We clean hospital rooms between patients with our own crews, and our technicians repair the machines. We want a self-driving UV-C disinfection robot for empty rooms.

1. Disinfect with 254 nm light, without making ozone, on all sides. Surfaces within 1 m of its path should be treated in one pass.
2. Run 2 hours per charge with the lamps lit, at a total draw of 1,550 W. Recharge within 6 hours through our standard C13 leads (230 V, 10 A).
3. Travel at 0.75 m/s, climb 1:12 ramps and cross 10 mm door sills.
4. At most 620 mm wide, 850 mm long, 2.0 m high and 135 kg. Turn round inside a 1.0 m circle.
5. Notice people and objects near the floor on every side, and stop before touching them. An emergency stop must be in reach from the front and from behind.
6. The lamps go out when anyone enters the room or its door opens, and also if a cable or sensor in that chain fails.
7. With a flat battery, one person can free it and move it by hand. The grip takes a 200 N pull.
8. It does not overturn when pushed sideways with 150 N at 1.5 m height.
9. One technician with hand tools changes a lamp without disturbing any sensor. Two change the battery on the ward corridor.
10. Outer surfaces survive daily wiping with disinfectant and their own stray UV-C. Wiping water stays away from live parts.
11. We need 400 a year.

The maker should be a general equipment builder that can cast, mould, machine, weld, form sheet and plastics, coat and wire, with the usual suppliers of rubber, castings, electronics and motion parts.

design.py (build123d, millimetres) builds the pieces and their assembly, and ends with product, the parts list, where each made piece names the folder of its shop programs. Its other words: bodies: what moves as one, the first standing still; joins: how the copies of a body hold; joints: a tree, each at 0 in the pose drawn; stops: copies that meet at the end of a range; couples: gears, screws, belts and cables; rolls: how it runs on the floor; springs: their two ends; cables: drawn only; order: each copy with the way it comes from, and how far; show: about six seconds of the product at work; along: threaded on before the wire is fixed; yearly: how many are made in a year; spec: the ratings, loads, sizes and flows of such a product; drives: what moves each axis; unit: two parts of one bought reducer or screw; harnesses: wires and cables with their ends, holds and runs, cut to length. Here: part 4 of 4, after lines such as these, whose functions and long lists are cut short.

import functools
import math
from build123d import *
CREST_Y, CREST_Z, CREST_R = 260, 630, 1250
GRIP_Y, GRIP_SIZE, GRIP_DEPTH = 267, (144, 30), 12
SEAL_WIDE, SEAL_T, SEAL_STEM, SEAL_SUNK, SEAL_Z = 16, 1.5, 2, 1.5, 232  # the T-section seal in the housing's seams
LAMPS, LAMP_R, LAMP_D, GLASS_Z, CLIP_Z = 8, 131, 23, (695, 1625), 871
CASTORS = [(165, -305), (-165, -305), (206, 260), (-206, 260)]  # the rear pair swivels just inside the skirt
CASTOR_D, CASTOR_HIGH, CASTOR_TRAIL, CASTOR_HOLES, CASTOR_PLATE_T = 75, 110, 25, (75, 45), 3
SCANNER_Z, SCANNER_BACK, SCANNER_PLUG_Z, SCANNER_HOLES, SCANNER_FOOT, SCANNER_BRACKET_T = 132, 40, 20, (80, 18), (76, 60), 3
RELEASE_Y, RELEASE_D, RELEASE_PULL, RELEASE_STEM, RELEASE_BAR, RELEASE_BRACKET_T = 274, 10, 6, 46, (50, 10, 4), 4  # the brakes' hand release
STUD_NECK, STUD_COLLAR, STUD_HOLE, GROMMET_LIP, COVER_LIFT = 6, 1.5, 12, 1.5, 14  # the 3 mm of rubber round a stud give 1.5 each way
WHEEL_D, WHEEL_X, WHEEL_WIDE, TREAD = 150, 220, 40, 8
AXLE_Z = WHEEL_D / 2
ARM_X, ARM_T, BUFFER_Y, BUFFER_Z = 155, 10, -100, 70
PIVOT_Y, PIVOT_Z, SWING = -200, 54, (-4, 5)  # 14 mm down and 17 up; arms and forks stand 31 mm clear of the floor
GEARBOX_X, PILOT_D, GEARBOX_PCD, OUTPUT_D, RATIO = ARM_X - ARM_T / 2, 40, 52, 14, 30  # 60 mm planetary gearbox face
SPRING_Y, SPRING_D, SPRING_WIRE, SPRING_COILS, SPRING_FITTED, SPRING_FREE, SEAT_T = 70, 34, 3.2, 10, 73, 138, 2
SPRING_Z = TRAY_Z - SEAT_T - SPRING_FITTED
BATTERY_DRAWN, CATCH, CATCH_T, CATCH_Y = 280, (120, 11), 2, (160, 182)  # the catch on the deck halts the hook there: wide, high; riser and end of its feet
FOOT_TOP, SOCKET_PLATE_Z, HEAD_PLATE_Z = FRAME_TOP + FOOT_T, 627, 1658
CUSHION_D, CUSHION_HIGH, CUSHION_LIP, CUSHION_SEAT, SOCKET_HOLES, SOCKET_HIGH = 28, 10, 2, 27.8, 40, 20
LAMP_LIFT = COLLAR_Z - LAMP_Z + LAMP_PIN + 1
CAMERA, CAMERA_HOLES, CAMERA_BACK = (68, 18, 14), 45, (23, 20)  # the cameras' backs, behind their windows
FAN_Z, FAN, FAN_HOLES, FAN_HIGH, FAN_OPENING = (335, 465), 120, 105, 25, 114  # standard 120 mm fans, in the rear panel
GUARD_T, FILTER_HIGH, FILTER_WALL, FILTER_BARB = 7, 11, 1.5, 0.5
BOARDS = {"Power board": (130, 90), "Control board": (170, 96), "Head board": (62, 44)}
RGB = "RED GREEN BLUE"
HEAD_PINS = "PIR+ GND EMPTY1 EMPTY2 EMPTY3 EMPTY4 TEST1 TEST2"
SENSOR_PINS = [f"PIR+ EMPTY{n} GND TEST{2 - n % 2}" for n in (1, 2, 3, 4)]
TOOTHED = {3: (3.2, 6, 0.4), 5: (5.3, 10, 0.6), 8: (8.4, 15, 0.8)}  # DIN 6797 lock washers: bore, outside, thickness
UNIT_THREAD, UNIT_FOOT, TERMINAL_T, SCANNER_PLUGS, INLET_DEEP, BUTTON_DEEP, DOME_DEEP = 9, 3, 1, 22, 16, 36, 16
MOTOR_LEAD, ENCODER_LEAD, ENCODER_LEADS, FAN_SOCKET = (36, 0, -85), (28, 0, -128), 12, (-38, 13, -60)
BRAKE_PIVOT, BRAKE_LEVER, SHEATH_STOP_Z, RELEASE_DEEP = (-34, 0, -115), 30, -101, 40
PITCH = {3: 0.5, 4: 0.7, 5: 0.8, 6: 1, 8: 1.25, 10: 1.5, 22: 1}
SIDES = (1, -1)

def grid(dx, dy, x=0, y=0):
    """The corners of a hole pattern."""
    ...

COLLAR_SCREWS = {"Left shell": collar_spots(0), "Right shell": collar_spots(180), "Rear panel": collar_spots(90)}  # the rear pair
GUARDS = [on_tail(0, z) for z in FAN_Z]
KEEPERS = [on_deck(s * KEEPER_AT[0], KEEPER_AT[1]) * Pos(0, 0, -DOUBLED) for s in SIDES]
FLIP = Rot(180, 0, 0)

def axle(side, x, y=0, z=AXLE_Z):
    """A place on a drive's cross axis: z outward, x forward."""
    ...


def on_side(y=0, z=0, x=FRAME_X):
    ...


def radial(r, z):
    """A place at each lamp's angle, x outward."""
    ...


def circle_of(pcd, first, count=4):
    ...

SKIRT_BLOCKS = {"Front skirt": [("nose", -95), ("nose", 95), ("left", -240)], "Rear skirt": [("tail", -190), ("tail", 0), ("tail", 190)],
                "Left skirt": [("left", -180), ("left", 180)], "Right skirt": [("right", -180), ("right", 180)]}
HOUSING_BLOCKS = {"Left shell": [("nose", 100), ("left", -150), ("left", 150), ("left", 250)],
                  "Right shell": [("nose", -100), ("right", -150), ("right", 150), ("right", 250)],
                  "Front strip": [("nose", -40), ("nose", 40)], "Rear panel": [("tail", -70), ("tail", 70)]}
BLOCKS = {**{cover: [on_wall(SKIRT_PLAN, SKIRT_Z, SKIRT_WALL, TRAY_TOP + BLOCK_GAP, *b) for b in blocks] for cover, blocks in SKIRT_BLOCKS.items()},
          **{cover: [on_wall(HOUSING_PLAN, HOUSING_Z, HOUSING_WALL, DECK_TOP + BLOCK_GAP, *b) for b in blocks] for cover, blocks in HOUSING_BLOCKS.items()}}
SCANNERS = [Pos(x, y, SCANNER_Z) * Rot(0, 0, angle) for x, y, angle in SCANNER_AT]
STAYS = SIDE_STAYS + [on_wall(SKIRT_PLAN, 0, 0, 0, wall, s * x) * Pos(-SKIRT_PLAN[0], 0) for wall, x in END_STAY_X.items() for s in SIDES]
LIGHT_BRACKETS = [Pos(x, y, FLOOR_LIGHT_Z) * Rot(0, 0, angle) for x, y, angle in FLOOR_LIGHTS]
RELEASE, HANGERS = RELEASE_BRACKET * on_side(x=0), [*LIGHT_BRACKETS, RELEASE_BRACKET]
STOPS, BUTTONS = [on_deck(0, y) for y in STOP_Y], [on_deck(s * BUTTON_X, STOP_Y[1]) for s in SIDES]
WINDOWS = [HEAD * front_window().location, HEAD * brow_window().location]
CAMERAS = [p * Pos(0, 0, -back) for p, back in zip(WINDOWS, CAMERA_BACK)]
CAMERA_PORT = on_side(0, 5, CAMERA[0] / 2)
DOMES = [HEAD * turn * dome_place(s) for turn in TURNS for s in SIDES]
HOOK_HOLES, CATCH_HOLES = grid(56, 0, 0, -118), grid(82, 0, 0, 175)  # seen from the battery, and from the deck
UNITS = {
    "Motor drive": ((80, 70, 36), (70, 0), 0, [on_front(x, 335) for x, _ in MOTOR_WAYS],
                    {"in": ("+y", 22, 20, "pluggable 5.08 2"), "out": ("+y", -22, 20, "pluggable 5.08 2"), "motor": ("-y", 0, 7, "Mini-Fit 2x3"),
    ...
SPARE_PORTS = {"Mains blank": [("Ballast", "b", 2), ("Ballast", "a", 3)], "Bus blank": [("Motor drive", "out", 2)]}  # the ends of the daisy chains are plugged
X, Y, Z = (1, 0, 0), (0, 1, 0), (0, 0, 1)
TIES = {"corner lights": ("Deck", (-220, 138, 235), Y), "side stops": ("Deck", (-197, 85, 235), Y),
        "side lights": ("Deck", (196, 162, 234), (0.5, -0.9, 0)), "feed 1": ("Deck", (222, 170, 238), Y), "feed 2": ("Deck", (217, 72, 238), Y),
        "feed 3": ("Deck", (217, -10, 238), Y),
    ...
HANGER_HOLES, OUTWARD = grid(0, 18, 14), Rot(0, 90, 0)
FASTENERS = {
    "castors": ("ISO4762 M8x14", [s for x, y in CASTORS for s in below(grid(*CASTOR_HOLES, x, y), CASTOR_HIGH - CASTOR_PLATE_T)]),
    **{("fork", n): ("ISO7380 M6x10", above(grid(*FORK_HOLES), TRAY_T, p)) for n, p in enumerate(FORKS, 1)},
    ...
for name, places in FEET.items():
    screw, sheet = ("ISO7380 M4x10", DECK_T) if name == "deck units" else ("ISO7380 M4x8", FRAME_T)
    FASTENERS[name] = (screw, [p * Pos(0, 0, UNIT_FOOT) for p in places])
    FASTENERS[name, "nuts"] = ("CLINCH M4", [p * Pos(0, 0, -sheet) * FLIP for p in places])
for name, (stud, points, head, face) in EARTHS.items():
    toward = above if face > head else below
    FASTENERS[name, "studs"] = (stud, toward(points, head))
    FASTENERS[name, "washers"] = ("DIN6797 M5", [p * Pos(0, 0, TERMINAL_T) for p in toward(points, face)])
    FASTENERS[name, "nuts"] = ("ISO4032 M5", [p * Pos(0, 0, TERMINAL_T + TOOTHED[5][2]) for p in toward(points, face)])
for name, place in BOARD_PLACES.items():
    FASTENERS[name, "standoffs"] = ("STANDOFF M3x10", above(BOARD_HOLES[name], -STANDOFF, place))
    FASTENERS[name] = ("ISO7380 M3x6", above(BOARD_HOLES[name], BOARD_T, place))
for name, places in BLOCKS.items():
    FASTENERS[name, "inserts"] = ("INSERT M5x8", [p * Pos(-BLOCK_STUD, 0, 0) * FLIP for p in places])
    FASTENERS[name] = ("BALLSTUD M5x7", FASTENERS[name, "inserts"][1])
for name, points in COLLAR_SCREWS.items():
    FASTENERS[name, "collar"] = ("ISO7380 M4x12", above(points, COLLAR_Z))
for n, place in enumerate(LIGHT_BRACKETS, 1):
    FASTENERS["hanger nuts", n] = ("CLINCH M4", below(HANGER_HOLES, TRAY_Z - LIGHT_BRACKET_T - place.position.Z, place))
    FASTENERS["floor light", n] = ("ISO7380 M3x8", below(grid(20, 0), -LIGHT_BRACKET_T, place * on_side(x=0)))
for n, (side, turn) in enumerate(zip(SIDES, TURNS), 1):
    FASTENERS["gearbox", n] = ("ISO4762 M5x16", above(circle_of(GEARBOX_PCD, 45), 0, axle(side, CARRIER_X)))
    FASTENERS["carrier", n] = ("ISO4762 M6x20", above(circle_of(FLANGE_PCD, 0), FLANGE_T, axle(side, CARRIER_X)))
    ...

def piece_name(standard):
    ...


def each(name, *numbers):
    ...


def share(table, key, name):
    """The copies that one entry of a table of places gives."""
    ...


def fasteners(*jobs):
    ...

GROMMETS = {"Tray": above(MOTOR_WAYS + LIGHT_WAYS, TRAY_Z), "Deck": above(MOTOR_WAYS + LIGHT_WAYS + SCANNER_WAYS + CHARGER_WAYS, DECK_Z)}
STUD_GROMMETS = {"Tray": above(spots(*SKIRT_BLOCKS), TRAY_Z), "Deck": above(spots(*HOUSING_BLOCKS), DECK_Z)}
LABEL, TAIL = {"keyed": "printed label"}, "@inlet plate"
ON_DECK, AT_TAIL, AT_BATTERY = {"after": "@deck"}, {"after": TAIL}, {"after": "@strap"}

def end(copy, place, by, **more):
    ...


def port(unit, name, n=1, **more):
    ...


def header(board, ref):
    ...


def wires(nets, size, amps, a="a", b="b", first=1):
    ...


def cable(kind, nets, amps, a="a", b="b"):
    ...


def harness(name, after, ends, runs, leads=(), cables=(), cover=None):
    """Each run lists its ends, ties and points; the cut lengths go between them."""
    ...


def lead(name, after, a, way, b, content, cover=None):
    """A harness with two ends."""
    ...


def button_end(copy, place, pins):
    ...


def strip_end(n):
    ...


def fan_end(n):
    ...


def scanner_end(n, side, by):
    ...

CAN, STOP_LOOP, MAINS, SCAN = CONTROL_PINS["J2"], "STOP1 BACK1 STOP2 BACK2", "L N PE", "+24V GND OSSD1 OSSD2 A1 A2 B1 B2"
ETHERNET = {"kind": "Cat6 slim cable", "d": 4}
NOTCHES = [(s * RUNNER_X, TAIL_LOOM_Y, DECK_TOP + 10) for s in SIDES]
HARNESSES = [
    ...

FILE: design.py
    harness("Tail lights", TAIL, {"a": header("Control", "J6"), "right": strip_end(4), "rear": strip_end(2), "left": strip_end(3),
                                  **{f"fan {n}": fan_end(n) for n in (1, 2)},
                                  **{f"floor {n}": end(f"Floor light-{n}", p * on_side(x=0) * FLIP, "JST XH 2") for n, p in enumerate(LIGHT_BRACKETS, 1)}},
            [["a", (-212, -205, 400), "lights 1", (-222, -165, 250), "lights 2", "lights 3", "corner lights", (-208, 180, 238), "lights 4", NOTCHES[1],
              "lights 5", "lights 6", NOTCHES[0], "lights 7", "side lights"],
             ["lights 3", (-232, 75, 248), "right"], ["lights 3", (-205, 95, 256), (-186, 120, 235), (-191, 120, 110), "floor 2"],
             ["lights 4", (-132, 204, 238), (-123, 250, 240), "fan fork", (-100, 290, 310), "fan 1"], ["fan fork", (-112, 288, 400), "fan 2"],
             ["lights 5", (-30, 212, 236), (-28, 250, 235), (-62, 274, 240), "rear"],
             ["lights 5", (-14, 208, 240), (0, 216, 225), (0, 216, 110), (0, 210, 50), "floor 3"],
             ["side lights", (198, 135, 245), (191, 120, 225), (191, 120, 110), "floor 1"], ["side lights", (215, 125, 254), (234, 95, 254), "left"]],
            [w for k, strip in enumerate(("right", "rear", "left")) for w in wires(f"LED{1 + bool(k)}+ {RGB}", "AWG22", 0.2, b=strip, first=4 * k + 1)]
            + [w for n in (1, 2, 3) for w in wires("LINE+ FLOOR", "AWG22", 0.15, b=f"floor {n}", first=11 + 2 * n)]
            + [w for n in (1, 2) for w in wires("FAN+ FAN", "AWG22", 0.2, b=f"fan {n}", first=17 + 2 * n)], cover="ties"),
    lead("Front stop", "@deck", port("Safety controller", "stop"), [(-135, -290, 345), (-40, -315, 385)], button_end("Stop switch-1", STOPS[0], 4),
         wires(STOP_LOOP, "AWG22", 0.02), "braid"),
    harness("Rear controls", TAIL, {"a": port("Safety controller", "rear"), "stop": button_end("Stop switch-2", STOPS[1], 4),
                                    **{f"contactor {n}": port("Lamp contactor", "coil", n) for n in (1, 2)},
                                    **{f"button {n}": button_end(f"Flat button-{n}", p, 2) for n, p in enumerate(BUTTONS, 1)}},
            [["a", (-198, -170, 245), "stops 1", "stops 2", "side stops", (-204, 150, 248), (-220, 174, 275), "stops 3", "stops 4", (-226, 180, 555),
              (-205, 226, 578), "roof", "panel fork", (-25, 228, 566), "stop"],
             ["stops 4", (-228, 200, 505), (-222, 248, 520), "contactor 1"], ["stops 3", (-228, 200, 372), (-220, 250, 405), "contactor 2"],
             ["panel fork", (25, 238, 566), "button 1"], ["panel fork", (-62, 222, 566), "button 2"]],
            wires(STOP_LOOP, "AWG22", 0.02, b="stop")
            + [w for n in (1, 2) for w in wires(f"COIL{n} GND WATCH MIRROR{n}", "AWG22", 0.15, b=f"contactor {n}", first=1 + 4 * n)]
            + [w for n in (1, 2) for w in wires(f"+24V PUSH{n}", "AWG22", 0.02, b=f"button {n}", first=11 + 2 * n)], cover="ties"),
    lead("Front scanner", "@core 2", scanner_end(1, -1, "M12 8"), [(-130, -180, 180), (-126, -179, 228)], port("Safety controller", "scanner 1", **ON_DECK),
         cable("8x0.14 cable", SCAN, 0.2)),
    lead("Front scanner data", "@core 2", scanner_end(1, 1, "M12 4"), [(-118, -190, 180), (-118, -186, 228), (-110, -205, 265)],
         port("Computer", "lan 1", **ON_DECK), {**ETHERNET, "from": "a", "to": "b"}),
    harness("Rear scanner", "@core 2", {"a": scanner_end(2, -1, "M12 8"), "b": port("Safety controller", "scanner 2", **ON_DECK),
            "data": scanner_end(2, 1, "M12 4"), "lan": port("Computer", "lan 2", **ON_DECK)},
            [["a", "scanner 1", "scanner 2", "scanner 3", (132, -170, 175), (122, -183, 228), "scanner fork", (-30, -216, 278), "b"],
             ["data", (137, 160, 153), "scanner 1"], ["scanner fork", "lan"]],
            cables=[cable("8x0.14 cable", SCAN, 0.2), {**ETHERNET, "from": "data", "to": "lan"}]),
    lead("Lamp feed 1", TAIL, port("Inverter", "out"), ["mains 1", "mains 2", (-160, 196, 578)], port("Lamp contactor", "in"), wires(MAINS, "1.5 mm2", 6),
         "sleeve"),
    lead("Lamp feed 2", TAIL, port("Lamp contactor", "out"), [], port("Lamp contactor", "in", 2), wires(MAINS, "1.5 mm2", 6)),
    lead("Lamp feed 3", TAIL, port("Lamp contactor", "out", 2), [(-168, 203, 355)], port("Terminal block", "in"), wires(MAINS, "1.5 mm2", 6)),
    lead("Left ballasts", TAIL, port("Terminal block", "left"), [(-138, 192, 535), (-136, 162, 550), (-112, 140, 556), "mains 3", "mains 4", (170, 135, 558)],
         port("Ballast", "a"), wires(MAINS, "1 mm2", 3), "sleeve"),
    lead("Right ballasts", TAIL, port("Terminal block", "right"), [(-144, 180, 530), (-144, 162, 545), (-160, 132, 552), (-187, 105, 535)],
         port("Ballast", "b", 4), wires(MAINS, "1 mm2", 3), "sleeve"),
    lead("Left ballast loop", "@tower", port("Ballast", "b"), [(187, 0, 512)], port("Ballast", "a", 2), wires(MAINS, "1 mm2", 1.5), "sleeve"),
    lead("Right ballast loop", "@tower", port("Ballast", "a", 4), [(-187, 0, 512)], port("Ballast", "b", 3), wires(MAINS, "1 mm2", 1.5), "sleeve"),
    harness("Head", "@tower", {"a": port("Safety controller", "motion"), "b": header("Head", "J1"), **{f"usb {n}": port("Computer", f"usb {n}") for n in (1, 2)},
                               "camera 1": end("Camera-1", CAMERAS[0] * CAMERA_PORT, "USB-C", exit=Y),
                               "camera 2": end("Camera-2", CAMERAS[1] * CAMERA_PORT, "USB-C")},
            [["a", (-112, -250, 358), (-40, -240, 388), "head 1", (-10, -163, 490), "mast tie", (-3, -25, 515), (0, 10, 600), (0, 10, 1623), "head 2",
              (-12, -72, 1693), (-6, -15, 1718), "b"], ["usb 1", (0, -230, 405), "head 1"], ["usb 2", (15, -230, 405), "head 1"],
             ["head 2", (28, -68, 1688), "camera 1"], ["head 2", (50, -66, 1708), (76, -115, 1745), "camera 2"]],
            cables=[cable("8x0.14 cable", HEAD_PINS, 0.05), *[{"kind": "USB cable", "d": 4, "from": f"usb {n}", "to": f"camera {n}", "amps": 0.4}
                    for n in (1, 2)]]),
]
SPEED_WAYS = {"left": [(38, -195, 262), (25, -232, 252), "speed tie", (-70, -250, 285), (-112, -258, 330)], "right": [(-62, -205, 262), (-100, -250, 305)]}
for n, (hand, s) in enumerate(zip(("left", "right"), SIDES), 1):
    motor = end(f"Motor stator-{n}", axle(s, GEARBOX_X) * Pos(MOTOR_LEAD) * OUTWARD, "lead")
    encoder, speed = [end(f"Motor encoder-{n}", Pos(0, 0, k * ENCODER_LEADS / 2) * axle(s, GEARBOX_X) * Pos(ENCODER_LEAD) * OUTWARD, "lead") for k in SIDES]
    HARNESSES += [lead(f"Motor {n}", "@core 2", motor, [(s * 52, -125, 66), (s * 50, -175, 119), (s * 48, -172, 228), f"{hand} motor"],
                       port("Motor drive", "motor", n, **ON_DECK), cable("6x0.75 screened cable", "U V W BRAKE GND FREED", 5)),
                  lead(f"Encoder {n}", "@core 2", encoder, [(s * 28 + 5, -135, 74), (s * 48 + 4, -183, 119), (s * 48 + 4, -184, 228)],
                       port("Motor drive", "encoder", n, **ON_DECK), cable("8x0.14 screened cable", "+5V GND A B Z HALL1 HALL2 HALL3", 0.1)),
                  lead(f"Speed {n}", "@core 2", speed, [(s * 28 - 5, -135, 64), (s * 48 - 4, -183, 119), (s * 48 - 4, -183, 228), *SPEED_WAYS[hand]],
                       port("Safety controller", f"speed {n}", **ON_DECK), cable("6x0.14 screened cable", "+5V GND SIN+ SIN- COS+ COS-", 0.1))]
for n, lamps in enumerate(((2, 3), (8, 1), (6, 7), (4, 5)), 1):
    sockets = {f"lamp {k}": end(f"Lamp socket-{k}", radial(LAMP_R, SOCKET_PLATE_Z - SOCKET_HIGH)[k - 1] * FLIP, "lead", pitch=2.5) for k in lamps}
    HARNESSES.append(harness(f"Lamps {n}", "@tower", {"a": port("Ballast", "lamps", n), **sockets},
                             [["a", f"lamp fork {n}"], *[[f"lamp fork {n}", *TIES.keys() & {f"lamp lead {k}"}, f"lamp {k}"] for k in lamps]],
                             [w for k, name in enumerate(sockets) for w in wires("TOP1 TOP2 FOOT1 FOOT2", "0.75 mm2 PTFE 600 V", 2, b=name, first=4 * k + 1)]))
for n, place in enumerate(DOMES, 1):
    HARNESSES.append(lead(f"Motion sensor {n}", "@cameras", header("Head", f"J{n + 1}"), [(place * Pos(30, 0, -85)).position],
                          end(f"Motion sensor-{n}", place * Pos(0, 0, -DOME_DEEP) * FLIP, "JST PH 4", **LABEL),
                          wires(SENSOR_PINS[n - 1], "AWG26 PTFE", 0.01), "twisted"))


def release_cable(hand, side):
    """Sheath and wire of the Bowden cable from the release handle to one brake's lever."""
    start, grip = [(RELEASE * Pos(0, 0, z)).position for z in (-RELEASE_DEEP, -18 - RELEASE_PULL)]
    stop, eye = [(axle(side, GEARBOX_X) * Pos(BRAKE_PIVOT[0] - BRAKE_LEVER, 0, z)).position for z in (SHEATH_STOP_Z, BRAKE_PIVOT[2])]
    inward, ahead, apart = (-side, 0, 0), (0, -1, 0), Vector(2 * side, 0, 0)
    way = [["chassis", start + apart, ahead], [f"{hand} swing arm", stop + Vector(45 * side, 45, 0), ahead], [f"{hand} swing arm", stop, inward]]
    return [{"d": 4, "finish": "black plastic", "through": way},
            {"d": 1.2, "finish": "steel", "through": [["release handle", grip + apart, ahead], *way, [f"{hand} brake lever", eye, inward]]}]


# ---------------------------------------------------------------- pieces, joins and order

WHITE, GREY, BLACK, ALUMINIUM = "#eeeeea paint", "#3b3f42 paint", "black paint", "aluminium"  # the covers' polyurethane paint keeps UV-C off the plastic
MADE = {  # material and finish
    ("mild steel S235", BLACK): ["Tray", "Tray rib", "Castor pad", "Backbone", "Swing arm", "Pivot sleeve", "Scanner bracket", "Light bracket", "Release bracket",
                                 "Skirt stay"],
    ("mild steel S235", "zinc steel"): ["Pivot fork", "Battery strap", "Battery hook", "Battery catch", "Service plate", "Inlet plate", "Spring seat",
                                        "Bearing cap", "Head bracket"],
    ("steel DC01", BLACK): ["Core wall"],
    ("steel C45", "blackened steel"): ["Wheel shaft", "Spacer", "Outer spacer"],
    ("steel C45", "zinc steel"): ["Pivot shaft"],
    ("stainless steel 303", "stainless steel"): ["Buffer pin"],
    ("spring steel", "zinc steel"): ["Spring"],
    ("aluminium 6061-T6", ALUMINIUM): ["Bearing carrier", "Wheel hub", "Foot plate", "Pillar", "Former"],
    ("aluminium 6061-T6", BLACK): ["Post", "Deck"],
    ("aluminium 6063-T6", ALUMINIUM): ["Mast"],
    ("aluminium 5052-H32", ALUMINIUM): ["Side frame", "Front bulkhead", "Rear bulkhead", "Socket plate", "Head plate", "Sensor bracket"],
    ("aluminium 1050-H14", "chrome"): ["Reflector"],
    ("acetal (POM)", "black plastic"): ["Pivot bush", "Spring guide", "Battery runner", "Battery guide"],
    ("PTFE", "white plastic"): ["Lamp clip"],
    ("TPU", "#1f4e79 plastic"): ["Tyre"],
    ("TPU", "black rubber"): ["Buffer"],  # 95 Shore A: a kerb squeezes it about 1 mm, half of what would let the motor reach the backbone
    ("foam", "black rubber"): ["Strap pad"],
    ("foam", "#9a9c9c plastic"): ["Collar gasket"],
    ("silicone", "#e6dfc8 plastic"): ["Lamp cushion"],
    ("acrylic", "#15131a plastic"): ["Camera window"],  # passes infrared
    ("ABS", WHITE): [*HOUSING_BLOCKS],
    ("ABS", GREY): [*SKIRT_BLOCKS],
    ("ABS", "white plastic"): ["Cover block", "Collar peg", "Strip keeper", "Strip rib", "Grip bar"],
    ("ASA", WHITE): ["Head front", "Head rear"],
    ("FR4", "green plastic"): [*BOARDS],
}
GEARMOTOR = ("planetary gearbox 30:1 with brushless servo motor 48 V 200 W 3000 rpm, 1024-line encoder with a second, safety-rated sine read head, "
             "and 24 V 0.32 N m spring brake with hand release lever and its switch")
PULL_HANDLE = "twist-lock T-handle for two Bowden cables, M10 barrel"
CASTOR = "swivel plate castor 75 mm, double ball race, 75 kg"
LAMP = "UV-C amalgam lamp 150 W 254 nm, ozone-free quartz, four-pin G10q"
STOP = "emergency stop button 22 mm, twist release, 2 NC 24 V 2 A"
UNIT_DATA = {
    "Motor drive": ("brushless servo drive 48 V 10 A (20 A peak), two-channel STO, isolated 24 V logic and CAN, separately fed brake output", "#2b3a55 paint", 260),
    "Drive contactor": ("DC contactor 60 V 30 A with mirror contact, triple load terminal and return terminal, coil 24 V", "black plastic", 320),
    "Converter": ("isolated DC-DC converter 48 V to 24 V 150 W", ALUMINIUM, 300),
    "Shunt regulator": ("shunt regulator for a 48 V drive bus, self-powered, cuts in at 59 V, with 10 ohm brake resistor", ALUMINIUM, 260),
    "Door receiver": ("safety radio receiver 24 V 2 W with two OSSD outputs, PL d, paired with a set of door senders and a remote stop on which their number is set", "#e8c21a plastic", 110),
    "Safety controller": ("safety controller 24 V, two-channel inputs with test pulses, speed monitor for two encoders, current-limited outputs, PL d",
                          "#e8c21a plastic", 300),
    "Inverter": ("sine inverter 48 V to 230 V 1600 W with overload and earth-fault cut-out", ALUMINIUM, 4200),
    "Lamp contactor": ("contactor 2-pole 230 V 16 A with mirror contact and earth terminal, coil 24 V", "#c9ccce plastic", 200),
    "Terminal block": ("distribution terminal block 3-pole 230 V 24 A", "#8d9296 plastic", 90),
    "Ballast": ("electronic ballast 230 V for two 150 W amalgam lamps, with lamp-monitor contact", ALUMINIUM, 1100),
    "Charger": ("LiFePO4 charger 230 V to 58 V 14 A, forced-air, fused input, drive-inhibit contact", "black paint", 2400),
    "Computer": ("fanless computer 24 V 35 W with Wi-Fi, two Ethernet ports, USB 3 and RS-232", "#30343a paint", 1100),
    "Isolator": ("fused battery isolator switch 2-pole 60 V 63 A, two outputs, fuses 40 A and 25 A", "#b3261e plastic", 350),
}


def bought(name, finish, grams, material=None, threads=()):
    return {"bought": name, "finish": finish, "grams": grams, **({"material": material} if material else {}), **({"threads": threads} if threads else {})}


def threads(d, points, z0, z1, plane=Plane.XY, male=False):
    return [{"male": male, "d": d, "pitch": PITCH[d], "from": plane.from_local_coords((*p, z0)), "to": plane.from_local_coords((*p, z1))} for p in points]


def numbered(n, *names):
    return [f"{name}-{n}" for name in names]


def put(names, way=None, travel=30):
    return {"put": [names] if isinstance(names, str) else names, **({"from": way, "travel": travel} if way is not None else {})}


def fasten(*jobs):
    """A step for each direction from which a job's fasteners go in."""
    steps = []
    for job in jobs:
        ways, (kind, places) = {}, FASTENERS[job]
        for name, place in zip(fasteners(job), places):
            way = place.z_axis.direction * (-1 if kind.startswith("ST") else 1)
            ways.setdefault(tuple(round(v, 5) + 0.0 for v in way), []).append(name)
        steps += [put(names, way, float(kind.partition("x")[2] or 7) + 3) for way, names in ways.items()]
    return steps


def group(name, steps, way=None, travel=0, path=None):
    return [{"group": name, "steps": steps}, {"put": ["@" + name], "path": path} if path else put("@" + name, way, travel)]


UNDER, AHEAD = (0, 0, -1), (0, -1, 0)
HANDS = {1: "left", 2: "right"}
EIGHT = range(1, LAMPS + 1)
MOTOR_CASE = ["Gearbox", "Motor stator", "Motor brake", "Motor encoder"]


def drive_steps(n):
    out, inward, a, b = (SIDES[n - 1], 0, 0), (-SIDES[n - 1], 0, 0), 2 * n - 1, 2 * n
    spindle = [put(f"Bearing carrier-{n}"), put(numbered(a, "Bearing outer ring", "Bearing inner ring"), out, 40), put(f"Wheel shaft-{n}", inward, 105),
               put([f"Spacer-{a}", f"Outer spacer-{n}"], out, 60),
               put(numbered(b, "Bearing outer ring", "Bearing inner ring"), out, 50), put(f"Bearing cap-{n}", out, 40), *fasten(("cap", n)),
               put(f"Spacer-{b}", out, 40), put(f"Key-{n}", AHEAD, 10)]
    fork = [put(f"Pivot fork-{n}"), put(f"Pivot bush-{a}", out, 12), put(f"Pivot bush-{b}", inward, 12)]
    drive = [
        put(f"Swing arm-{n}"), put(f"Pivot sleeve-{n}", out, 50),
        put(numbered(n, *MOTOR_CASE, "Gearbox output", "Motor rotor", "Brake lever"), inward, 40), *fasten(("gearbox", n)),
        *group(f"{HANDS[n]} spindle", spindle, out, 40), *fasten(("carrier", n)),
        put(f"Buffer-{n}", out, 90), *group(f"{HANDS[n]} fork", fork, Z, 100), put(f"Pivot shaft-{n}", out, 105), put(f"Cross pin-{n}", AHEAD, 35),
        *group(f"{HANDS[n]} wheel", [put(f"Wheel hub-{n}"), {**put(f"Tyre-{n}"), "in_place": "poured"}], out, 55), put(f"Wheel washer-{n}", out),
        *fasten(("wheel lock", n), ("wheel", n)),
        put(f"Spring seat-{n}", Z), put(f"Spring-{n}", Z)]
    # A straightedge lies against both forks' front edges when their screws are tightened, so that the wheels run parallel.
    return [*group(f"{HANDS[n]} drive", drive, UNDER, 160), *fasten(("fork", n))]


def cover_steps(cover, path, *more):
    """A cover is lowered on its ball studs, and lifts off them by hand."""
    blocks = [put(name, -place.x_axis.direction, 10) for name, place in zip(share(BLOCKS, cover, "Cover block"), BLOCKS[cover])]
    return group(cover.lower(), [put(f"{cover}-1"), *more, *blocks, *fasten((cover, "inserts"), cover)], path=path)


def button_steps(*numbers):
    heads = [numbered(k, "Stop switch", "Stop mushroom") for k in (1, 2)] + each("Flat button", 1, 2)
    return [step for k in numbers for way in [(STOPS + BUTTONS)[k - 1].z_axis.direction]
            for step in (put(heads[k - 1], way, 45), put(f"Panel nut-{k}", -way, 40))]


def head_steps(half, domes, way, *more):
    return group(half.lower(), [put(f"{half}-1"), *[put(f"Motion sensor-{k}", DOMES[k - 1].z_axis.direction) for k in domes], *more], way, 180)


def grommets(plate):
    return share(GROMMETS, plate, "Grommet") + share(STUD_GROMMETS, plate, "Stud grommet")

DECK_STEPS = [
    put("Deck-1"), *fasten(("Deck", "studs"), ("deck units", "nuts")), put(grommets("Deck"), Z), put(each("Battery runner", 1, 2), Z), *fasten("runners"),
    put("Battery catch-1", Z), *fasten("battery catch"),
    *[s for n, hand in HANDS.items() for s in group(f"{hand} frame", [put(f"Side frame-{n}"),
            *fasten(("frame nuts", n), ("bulkhead nuts", n), (f"{hand} ballasts", "nuts")), put(f"Battery guide-{n}", (-SIDES[n - 1], 0, 0)),
            *fasten(("battery guide", n))], Z, 30)], *fasten("frame feet"),
    put(each("Ballast", 1, 2), X), put(each("Ballast", 3, 4), (-1, 0, 0)), *fasten("left ballasts", "right ballasts"),
    *group("front bulkhead", [put("Front bulkhead-1"), *fasten(("Power board", "standoffs"), ("Control board", "standoffs"), ("front units", "nuts")),
                              put("Bulkhead grommet-1", AHEAD)], Z, 300),
    *fasten("front bulkhead"),
    put([*each("Motor drive", 1, 2), *numbered(1, "Drive contactor", "Converter", "Safety controller", "Power board", "Control board")], AHEAD),
    *fasten("front units", "Power board", "Control board"),
    put(numbered(1, "Computer", "Shunt regulator", "Door receiver"), Z), *fasten("deck units"), put([*each("Mains blank", 1, 2), "Bus blank-1"], Z, 12),
    put(each("Light strip", 1, 2, 3, 4), UNDER)]
TAIL_STEPS = [
    *group("rear bulkhead", [put("Rear bulkhead-1"), *fasten(("rear units", "nuts"), "grip nuts", "strap nuts"), put("Bulkhead grommet-2", Y)],
           path=[(0, 5, 0), (0, 0, 40), (0, 160, 0)]),
    *fasten("rear bulkhead"),
    put(["Inverter-1", *each("Lamp contactor", 1, 2), "Terminal block-1"], Y, 140), *fasten("rear units"),
    *group("service plate", [put("Service plate-1"), put("Isolator-1", AHEAD), *fasten("isolator")], Y, 80), *fasten("service plate"),
    *group("inlet plate", [put("Inlet plate-1"), put("Mains inlet-1", Y), *fasten("inlet", "inlet nuts")], Y, 80), *fasten("inlet plate"),
    # It is set down ahead of the catch and then slid in.
    *group("battery", [put("Battery-1"), put("Battery hook-1", UNDER), *fasten("battery hook")],
           path=[(0, BATTERY_DRAWN - 10, 0), (0, 0, 12), (0, 220, 0)]),
    *group("strap", [put("Battery strap-1"), put("Strap pad-1", AHEAD)], path=[(0, 0, 10), (0, 200, 0)]), *fasten("strap")]
TOWER_STEPS = [
    put("Foot plate-1"), *fasten(("Foot plate", "studs")), put(["Mast-1", *each("Pillar", 1, 2, 3, 4)], Z), *fasten("mast foot", "pillar feet"),
    put(each("Battery guide", 3, 4), UNDER), *fasten("top guides"),
    *group("sockets", [put("Socket plate-1"), *fasten("collar standoffs", ("Socket plate", "studs")), put(each("Lamp socket", *EIGHT), UNDER),
                       *fasten("sockets")], Z, 1100),
    *[{**put(name), "path": [(0, 0, -35), (0, -110, 0)]} for name in fasteners(("Socket plate", "washers"), ("Socket plate", "nuts"))],
    put("Former-1", Z, 1100), *fasten("pillar heads", ("ledge", 1)), put("Former-2", Z, 820), *fasten(("ledge", 2)), put("Former-3", Z),
    *[s for n, side in enumerate(SIDES, 1) for s in ({**put(f"Reflector-{n}"), "path": [(0, 0, 10), (0, side * 170, 0)]},
                                                     *fasten(("reflector washers", n), ("reflector", n)))],
    put(each("Lamp cushion", *EIGHT), Z), put("Collar gasket-1", Z, 1050), *fasten(("lap", 1), ("lap", 2)),
    *[put(f"Lamp clip-{k}", p.x_axis.direction) for k, p in enumerate(radial(0, 0), 1)], *fasten("clips"),
    *group("head plate", [put("Head plate-1"), *fasten(("Head board", "standoffs")), put("Head board-1", Z), *fasten("Head board")], Z, 30),
    *fasten("mast head")]
LIFT, INSIDE_NOSE = (0, 0, COVER_LIFT), -KEEPERS[0].z_axis.direction
ORDER = [
    put("Tray-1"), put(each("Tray rib", 1, 2, 3, 4) + each("Castor pad", 1, 2, 3, 4), UNDER), put("Backbone-1", Z), *fasten(("Tray", "studs")),
    put(grommets("Tray"), Z), put(each("Spring guide", 1, 2), UNDER), *fasten("spring guides"),
    *[put(numbered(k, "Castor plate", "Castor fork", "Castor wheel"), UNDER) for k in (1, 2, 3, 4)], *fasten("castors"),
    *drive_steps(1), *drive_steps(2),
    *[s for n, side in enumerate(SIDES, 1) for s in (put(f"Buffer pin-{n}", (side, 0, 0), 105), put(fasteners(("pin clip", n)), Y, 20))],
    put("Charger-1", Z, 70), *fasten("charger"),
    *[s for n in HANDS for s in group(f"scanner {n}", [put(f"Scanner-{n}"), put(f"Scanner bracket-{n}", SCANNERS[n - 1].y_axis.direction),
            *fasten(("scanner", n))], Z, 80)], *fasten("scanner feet"),
    *[s for n, side in enumerate(SIDES, 1) for s in group(f"core {n}", [put(f"Core wall-{3 - n}"), put(each("Post", 2 * n - 1, 2 * n), (side, 0, 0)),
            *fasten(("core", n))], Z, 120)], *fasten("post feet", ("Tray", "washers"), ("Tray", "nuts")),
    *[s for n, place in enumerate(LIGHT_BRACKETS, 1) for s in group(f"floor light {n}", [put(f"Light bracket-{n}"), *fasten(("hanger nuts", n)),
            put(f"Floor light-{n}", place.x_axis.direction), *fasten(("floor light", n))], UNDER, 30)],
    *group("release", [put("Release bracket-1"), put(["Release barrel-1", "Release handle-1"], Y, 50),
                       put(fasteners("release nut"), AHEAD, 45)], UNDER, 30), *fasten("hangers"),
    put(each("Skirt stay", *range(1, len(STAYS) + 1)), UNDER), *fasten("stays"),
    *group("deck", DECK_STEPS, Z, 200), *fasten("post heads"),
    *group("tower", TOWER_STEPS, Z, 40), *fasten("tower", ("Foot plate", "washers"), ("Foot plate", "nuts")),
    *[put(name, Z, 10) for name in fasteners(("Deck", "washers"), ("Deck", "nuts"))], *TAIL_STEPS,
    *group("head bracket", [put("Head bracket-1"), *fasten("head nuts")], Z, 50),
    *group("cameras", [put("Sensor bracket-1"), *[put(f"Camera-{k}", X, 70) for k in (1, 2)], *fasten("cameras")], Z, 30), *fasten("head bracket"),
    *cover_steps("Front strip", [LIFT, (0, -320, 0)], put(each("Strip rib", 1, 2), INSIDE_NOSE), put(each("Collar peg", 1, 2), UNDER),
                 put("Left front seal-1", INSIDE_NOSE), put("Right front seal-1", INSIDE_NOSE), put(each("Strip keeper", 1, 2), INSIDE_NOSE), *button_steps(1)),
    *cover_steps("Left shell", [LIFT, (220, 0, 0)], put("Left rear seal-1", UNDER)),
    *cover_steps("Right shell", [LIFT, (-220, 0, 0)], put("Right rear seal-1", UNDER)),
    *cover_steps("Rear panel", [LIFT, (0, 240, 0)], put("Grip bar-1", AHEAD, 10), *button_steps(2, 3, 4), put(each("Fan guard", 1, 2), Y),
                 put(each("Fan", 1, 2), AHEAD), *fasten("fans")),
    *fasten(*[(cover, "collar") for cover in COLLAR_SCREWS], "grip"), put(each("Fan filter", 1, 2), GUARDS[0].z_axis.direction),
    *cover_steps("Front skirt", [(0, 0, 43), (0, -220, 0)]), *cover_steps("Rear skirt", [(0, 0, 43), (0, 140, 0)]),
    *cover_steps("Left skirt", [LIFT, (80, 0, 0)]), *cover_steps("Right skirt", [LIFT, (-80, 0, 0)]), *fasten("hem"),
    # To change a lamp: a head half and the lamp's upper cushion come off, and the lamp lifts out of its socket and leaves sideways. The cameras stay.
    *[{**put(numbered(k, "Lamp foot", "Lamp tube", "Lamp cap")), "path": [(0, 0, LAMP_LIFT), p.x_axis.direction * 40]}
      for k, p in enumerate(radial(0, 0), 1)],
    put(each("Lamp cushion", *[k + LAMPS for k in EIGHT]), Z, 12),
    *head_steps("Head front", (1, 2), AHEAD, *[put(f"Camera window-{k}", p.z_axis.direction, 8) for k, p in enumerate(WINDOWS, 1)]),
    *head_steps("Head rear", (3, 4), Y), *fasten("head")]

PRESSED_IN = {"Tray-1": [("Tray", "studs")], "Deck-1": [("Deck", "studs"), ("deck units", "nuts")], "Foot plate-1": [("Foot plate", "studs")],
              "Front bulkhead-1": [("Power board", "standoffs"), ("Control board", "standoffs"), ("front units", "nuts")],
              "Rear bulkhead-1": [("rear units", "nuts"), "grip nuts", "strap nuts"], "Socket plate-1": ["collar standoffs", ("Socket plate", "studs")],
              "Head plate-1": [("Head board", "standoffs")], "Head bracket-1": ["head nuts"],
              **{f"Light bracket-{n}": [("hanger nuts", n)] for n in (1, 2, 3)},
              **{f"Side frame-{n}": [("frame nuts", n), ("bulkhead nuts", n), (f"{hand} ballasts", "nuts")] for n, hand in HANDS.items()}}
# Screws in metal threads get medium thread-locker, which is not listed as a join
JOINS = [
    *[[name, "Tray-1", "weld"] for name in [*each("Tray rib", 1, 2, 3, 4), *each("Castor pad", 1, 2, 3, 4), "Backbone-1"]],  # MIG, in stitches clear of the stays
    *[[f"Pivot sleeve-{n}", f"Swing arm-{n}", "weld"] for n in HANDS],  # TIG, both sides
    *[[f"{inner}-{k}", f"{outer}-{(k + 1) // 2}", "press"] for inner, outer in (("Pivot bush", "Pivot fork"), ("Bearing outer ring", "Bearing carrier"),
            ("Bearing inner ring", "Wheel shaft")) for k in (1, 2, 3, 4)],
    *[[f"Cross pin-{n}", seat, "press"] for n in HANDS for seat in numbered(n, "Pivot shaft", "Pivot sleeve")],
    *[[f"Tyre-{n}", f"Wheel hub-{n}", "overmould"] for n in HANDS],
    *[[name, sheet, "press"] for sheet, jobs in PRESSED_IN.items() for name in fasteners(*jobs)],
    # The blocks are bonded in a jig that has the holes of tray and deck. "press": the inserts are melted into the blocks
    *[join for cover in BLOCKS for name, insert in zip(share(BLOCKS, cover, "Cover block"), fasteners((cover, "inserts")))
      for join in ([name, f"{cover}-1", "glue"], [insert, name, "press"])],
    *[[f"{name}-{n}", "Front strip-1", "glue"] for name in ("Collar peg", "Strip keeper", "Strip rib") for n in (1, 2)], ["Grip bar-1", "Rear panel-1", "glue"],
    *[[f"{hand} {end} seal-1", cover, "glue"] for hand in ("Left", "Right") for end, cover in (("front", "Front strip-1"), ("rear", f"{hand} shell-1"))],
    *[[f"Fan filter-{n}", f"Fan guard-{n}", "snap"] for n in (1, 2)],
    *[[f"{name}-{k}", f"{unit}-{n}", "press"] for name, spares in SPARE_PORTS.items() for k, (unit, _, n) in enumerate(spares, 1)],
    *[[stud, f"Stud grommet-{k}", "snap"] for k, stud in enumerate(fasteners(*BLOCKS), 1)],
    *[[f"Lamp cushion-{k + LAMPS * n}", plate, "press"] for n, plate in enumerate(("Socket plate-1", "Head plate-1")) for k in EIGHT],
    *[[name, "Deck-1", "glue"] for name in each("Light strip", 1, 2, 3, 4)],  # by their own adhesive tape
    ["Strap pad-1", "Battery strap-1", "glue"],
    *[[name, "Head front-1", "glue"] for name in each("Camera window", 1, 2) + each("Motion sensor", 1, 2)],
    *[[name, "Head rear-1", "glue"] for name in each("Motion sensor", 3, 4)]]

LEVER_RATIO = math.degrees(1 / BRAKE_LEVER)
BODIES = {"chassis": ["Tray-1"], "release handle": ["Release handle-1"]}
JOINTS = [{"name": "brake release", "type": "slide", "on": "chassis", "moves": "release handle", "at": RELEASE.position, "axis": Y, "range": [0, RELEASE_PULL],
           "holds_by": ["Release barrel-1", "Release handle-1"]}]
for (n, hand), side in zip(HANDS.items(), SIDES):
    pair, arm = (2 * n - 1, 2 * n), f"{hand} swing arm"
    BODIES[arm] = [*numbered(n, "Swing arm", "Pivot sleeve", "Pivot shaft", "Cross pin", "Bearing carrier", "Outer spacer", "Bearing cap", "Spring seat", *MOTOR_CASE),
                   *each("Bearing outer ring", *pair), *fasteners(("gearbox", n), ("carrier", n), ("cap", n))]
    BODIES[f"{hand} wheel"] = [*numbered(n, "Wheel shaft", "Key", "Wheel hub", "Tyre", "Wheel washer", "Gearbox output"), *each("Spacer", *pair),
                               *each("Bearing inner ring", *pair), *fasteners(("wheel lock", n), ("wheel", n))]
    BODIES[f"{hand} rotor"], BODIES[f"{hand} brake lever"] = [f"Motor rotor-{n}"], [f"Brake lever-{n}"]
    JOINTS += [{"name": f"{hand} suspension", "type": "hinge", "on": "chassis", "moves": arm, "at": (side * ARM_X, PIVOT_Y, PIVOT_Z), "axis": X, "range": SWING},
               {"name": f"{hand} brake lever", "type": "hinge", "on": arm, "moves": f"{hand} brake lever",
                "at": (axle(side, GEARBOX_X) * Pos(BRAKE_PIVOT)).position, "axis": (0, 0, -side), "range": [0, RELEASE_PULL * LEVER_RATIO]},
               {"name": f"{hand} wheel", "type": "hinge", "on": arm, "moves": f"{hand} wheel", "at": (side * WHEEL_X, 0, AXLE_Z), "axis": X},
               {"name": f"{hand} rotor", "type": "hinge", "on": arm, "moves": f"{hand} rotor", "at": (side * (GEARBOX_X + MOTOR_LEAD[2]), 0, AXLE_Z),
                "axis": X}]
for k, (x, y) in enumerate(CASTORS, 1):
    BODIES[f"castor fork {k}"], BODIES[f"castor wheel {k}"] = [f"Castor fork-{k}"], [f"Castor wheel-{k}"]
    JOINTS += [{"name": f"swivel {k}", "type": "hinge", "on": "chassis", "moves": f"castor fork {k}", "at": (x, y, CASTOR_HIGH - 15), "axis": Z},
               {"name": f"castor {k}", "type": "hinge", "on": f"castor fork {k}", "moves": f"castor wheel {k}", "at": (x, y + CASTOR_TRAIL, CASTOR_D / 2),
                "axis": X}]
for k, place in enumerate(STOPS, 1):
    BODIES[f"mushroom {k}"] = [f"Stop mushroom-{k}"]
    JOINTS += [{"name": f"stop {k}", "type": "slide", "on": "chassis", "moves": f"mushroom {k}", "at": place.position, "axis": place.z_axis.direction,
                "range": [-4, 0],
                "holds_by": numbered(k, "Stop switch", "Stop mushroom")}]

BARREL = threads(22, [(0, 0)], -1, -BUTTON_DEEP, male=True)
product = {
    "name": "UV-C disinfection robot",
    "yearly": 400,
    "pieces": {
        **{name: {"folder": name.lower().replace(" ", "_"), "material": material, "finish": finish} for (material, finish), names in MADE.items()
           for name in names},
        **{piece_name(kind): {"bought": kind} for kind, _ in FASTENERS.values()},
        **{f"Lock washer M{d}": bought(f"toothed lock washer DIN 6797 for M{d}", "zinc steel", grams, "steel") for d,
           grams in zip(TOOTHED, (0.06, 0.25, 0.75))},
        **{name: bought(*data, threads=threads(4, grid(*UNITS[name][1]), 0, UNIT_THREAD) if name == "Isolator" else ()) for name, data in UNIT_DATA.items()},
        "Castor plate": bought(CASTOR, "zinc steel", 260, "steel"), "Castor fork": bought(CASTOR, "zinc steel", 220, "steel"),
        "Castor wheel": bought(CASTOR, "#3a3a3c plastic", 130),
        "Gearbox": bought(GEARMOTOR, "steel", 720, threads=threads(5, circle_of(GEARBOX_PCD, 45), 0, -10)), "Gearbox output": bought(GEARMOTOR, "steel", 260),
        "Motor stator": bought(GEARMOTOR, BLACK, 520), "Motor rotor": bought(GEARMOTOR, "steel", 280), "Motor brake": bought(GEARMOTOR, "zinc steel", 260),
        "Motor encoder": bought(GEARMOTOR, "black plastic", 40),
        "Bearing outer ring": {"bought": "BEARING 6004"}, "Bearing inner ring": {"bought": "BEARING 6004"},  # ordered as 6004-2RS C3
        "Key": bought("parallel key DIN 6885 A 6 x 6 x 16", "steel", 4, "steel"),
        "Brake lever": bought(GEARMOTOR, "zinc steel", 10),
        "Release barrel": bought(PULL_HANDLE, "zinc steel", 30, "steel", threads(RELEASE_D, [(0, 0)], 0, -RELEASE_DEEP, male=True)),
        "Release handle": bought(PULL_HANDLE, "#b3261e plastic", 15),
        "Ball stud M5x7": bought("ball stud M5 x 7 for a rubber grommet", "zinc steel", 5, "steel", threads(5, [(0, 0)], 0, -7, male=True)),
        "Wheel washer": bought("large washer DIN 440 for M8", "zinc steel", 13, "steel"),
        "Battery": bought("LiFePO4 battery pack 51.2 V 63 Ah with protection board (BMS), thermistors, precharge, 50 A fuse, separate 15 A charge port "
                          "and isolated CAN, with two M5 threads under its front end", "#23272b paint", 33000,
                          threads=threads(5, HOOK_HOLES, 0, UNIT_THREAD)),
        "Scanner": bought("safety laser scanner 275 degrees, 24 V 4 W", "black plastic", 670,
                          threads=threads(5, grid(*SCANNER_HOLES, 0, SCANNER_PLUG_Z), 0, UNIT_THREAD, Plane.XZ.offset(-SCANNER_BACK))),
        "Floor light": bought("red LED line projector 24 V 3 W", BLACK, 30, threads=threads(3, grid(20, 0), 0, UNIT_THREAD, Plane.YZ)),
        "Light strip": bought("RGB LED strip in a diffuser, self-adhesive, 350 mm, 24 V 5 W", "#9d9bff plastic", 40),
        "Fan": bought("axial fan 120 x 25, 24 V 5 W", "black plastic", 180),  # both blow in; the air leaves by the deck's vents and round its rim
        "Fan guard": bought("finger guard for a 120 mm fan, four M4 nuts", "#d9dad6 plastic", 25, threads=threads(4, grid(FAN_HOLES, FAN_HOLES), 0, GUARD_T)),
        "Fan filter": bought("snap-on louvred mesh dust filter for a 120 mm fan", "#d9dad6 plastic", 25, "PP"),
        "Cross pin": bought("spring pin ISO 8752 8 x 28", "blackened steel", 6, "spring steel"),
        **{f"{hand} {end} seal": bought(f"EPDM T-section seam seal {SEAL_WIDE} x 4, cut for the {hand.lower()} {end} seam", "#9a9c9c plastic", 22, "rubber EPDM")
           for hand in ("Left", "Right") for end in ("front", "rear")},
        "Mains blank": bought("silicone blanking plug for a 3-way 5.08 socket", "black rubber", 3, "silicone"),
        "Bus blank": bought("silicone blanking plug for a 2-way 5.08 socket", "black rubber", 2, "silicone"),
        "Bulkhead grommet": bought("rubber grommet for a 25 mm hole in 3 mm sheet", "black rubber", 2, "rubber"),
        "Mains inlet": bought("appliance inlet IEC 60320 C14, 230 V 10 A, with fuse T6.3 A", "black plastic", 18),
        "Grommet": bought("rubber grommet for a 25 mm hole in 4 mm sheet", "black rubber", 2, "rubber"),
        "Stud grommet": bought("rubber grommet, bore 6, for a 12 mm hole in 4 mm sheet", "black rubber", 1, "rubber"),
        "Lamp foot": bought(LAMP, "#e6e2d0 plastic", 60, "ceramic"), "Lamp tube": bought(LAMP, "clear", 180, "glass"),
        "Lamp cap": bought(LAMP, "#e6e2d0 plastic", 30, "ceramic"),
        "Lamp socket": bought("ceramic lamp holder G10q with leads, 600 V 4 A", "white plastic", 25, "ceramic"),
        "Camera": bought("infrared stereo depth camera, USB 3, 5 V 2 W", "#30343a paint", 40, threads=threads(3, grid(CAMERA_HOLES, 0), 0, UNIT_THREAD)),
        "Motion sensor": bought("supervised passive infrared motion sensor with dome lens, 24 V, normally closed output, self-test input", "white plastic", 6),
        "Stop switch": bought(STOP, "#f0c400 plastic", 35, threads=BARREL), "Stop mushroom": bought(STOP, "#e0261c plastic", 10),
        "Flat button": bought("flat push button 22 mm, 1 NO 24 V 2 A", "#55585c paint", 25, threads=BARREL),
        "Panel nut": bought("panel nut M22 x 1", "zinc steel", 9, "steel", threads(22, [(0, 0)], 0, 5)),
    },
    "bodies": BODIES,
    "joins": JOINS,
    "joints": JOINTS,
    "stops": [{"joint": f"{hand} suspension", "at": angle, "between": numbered(n, "Swing arm", "Buffer")} for n, hand in HANDS.items() for angle in SWING],
    "couples": [{"follows": f"{hand} rotor", "drive": f"{hand} wheel", "ratio": RATIO, "between": numbered(n, "Motor rotor", "Gearbox output"), "unit": True}
                for n, hand in HANDS.items()]
    + [{"follows": f"{hand} brake lever", "drive": "brake release", "ratio": LEVER_RATIO, "between": [f"Brake lever-{n}", "Release handle-1"], "cable": True}
       for n, hand in HANDS.items()],
    "cables": [part for hand, side in zip(HANDS.values(), SIDES) for part in release_cable(hand, side)],
    # 0.64 N m x 30 x 0.9 gives 17 N m; the gearbox is rated 15, and 30 at its peak. 573 degrees a second is 0.75 m/s.
    "drives": [{"joint": f"{hand} wheel", "by": numbered(n, "Motor stator", "Motor rotor"), "rated": 15, "peak": 30, "speed": 573, "brake": True} for n,
               hand in HANDS.items()],
    "springs": [{"copy": f"Spring-{n}", "from": [f"{HANDS[n]} swing arm", (s * ARM_X, SPRING_Y, SPRING_Z)],
                 "to": ["chassis", (s * ARM_X, SPRING_Y, SPRING_Z + SPRING_FITTED)]} for n, s in enumerate(SIDES, 1)],
    "rolls": {"along": AHEAD, "wheels": [[f"{hand} wheel", f"Tyre-{n}"] for n, hand in HANDS.items()] + [[f"castor {k}", f"Castor wheel-{k}"]
            for k in (1, 2, 3, 4)]},
    "harnesses": HARNESSES,
    "order": ORDER,
    "show": [{"move": {"roll": 500}, "seconds": 1.5}, {"light": True, "seconds": 1}, {"move": {"roll": 900}, "seconds": 1.5},
             {"move": {"roll": 820, **{f"swivel {k}": 180 for k in (1, 2, 3, 4)}}, "seconds": 0.7}, {"move": {"roll": 300}, "seconds": 1.3},
             {"move": {"stop 1": -4}, "seconds": 0.4}, {"move": {"brake release": RELEASE_PULL}, "seconds": 0.4}],
    "spec": {"size": [550, 750, 1780], "grams": 120000, "volts": 51.2, "watts": 1550, "run_hours": 2,
             "loads": [{"on": "Rear panel-1", "newtons": 200, "way": Y, "at": (0, GRIP_Y + GRIP_SIZE[1] / 2, CREST_Z - GRIP_DEPTH / 2)}]},
}
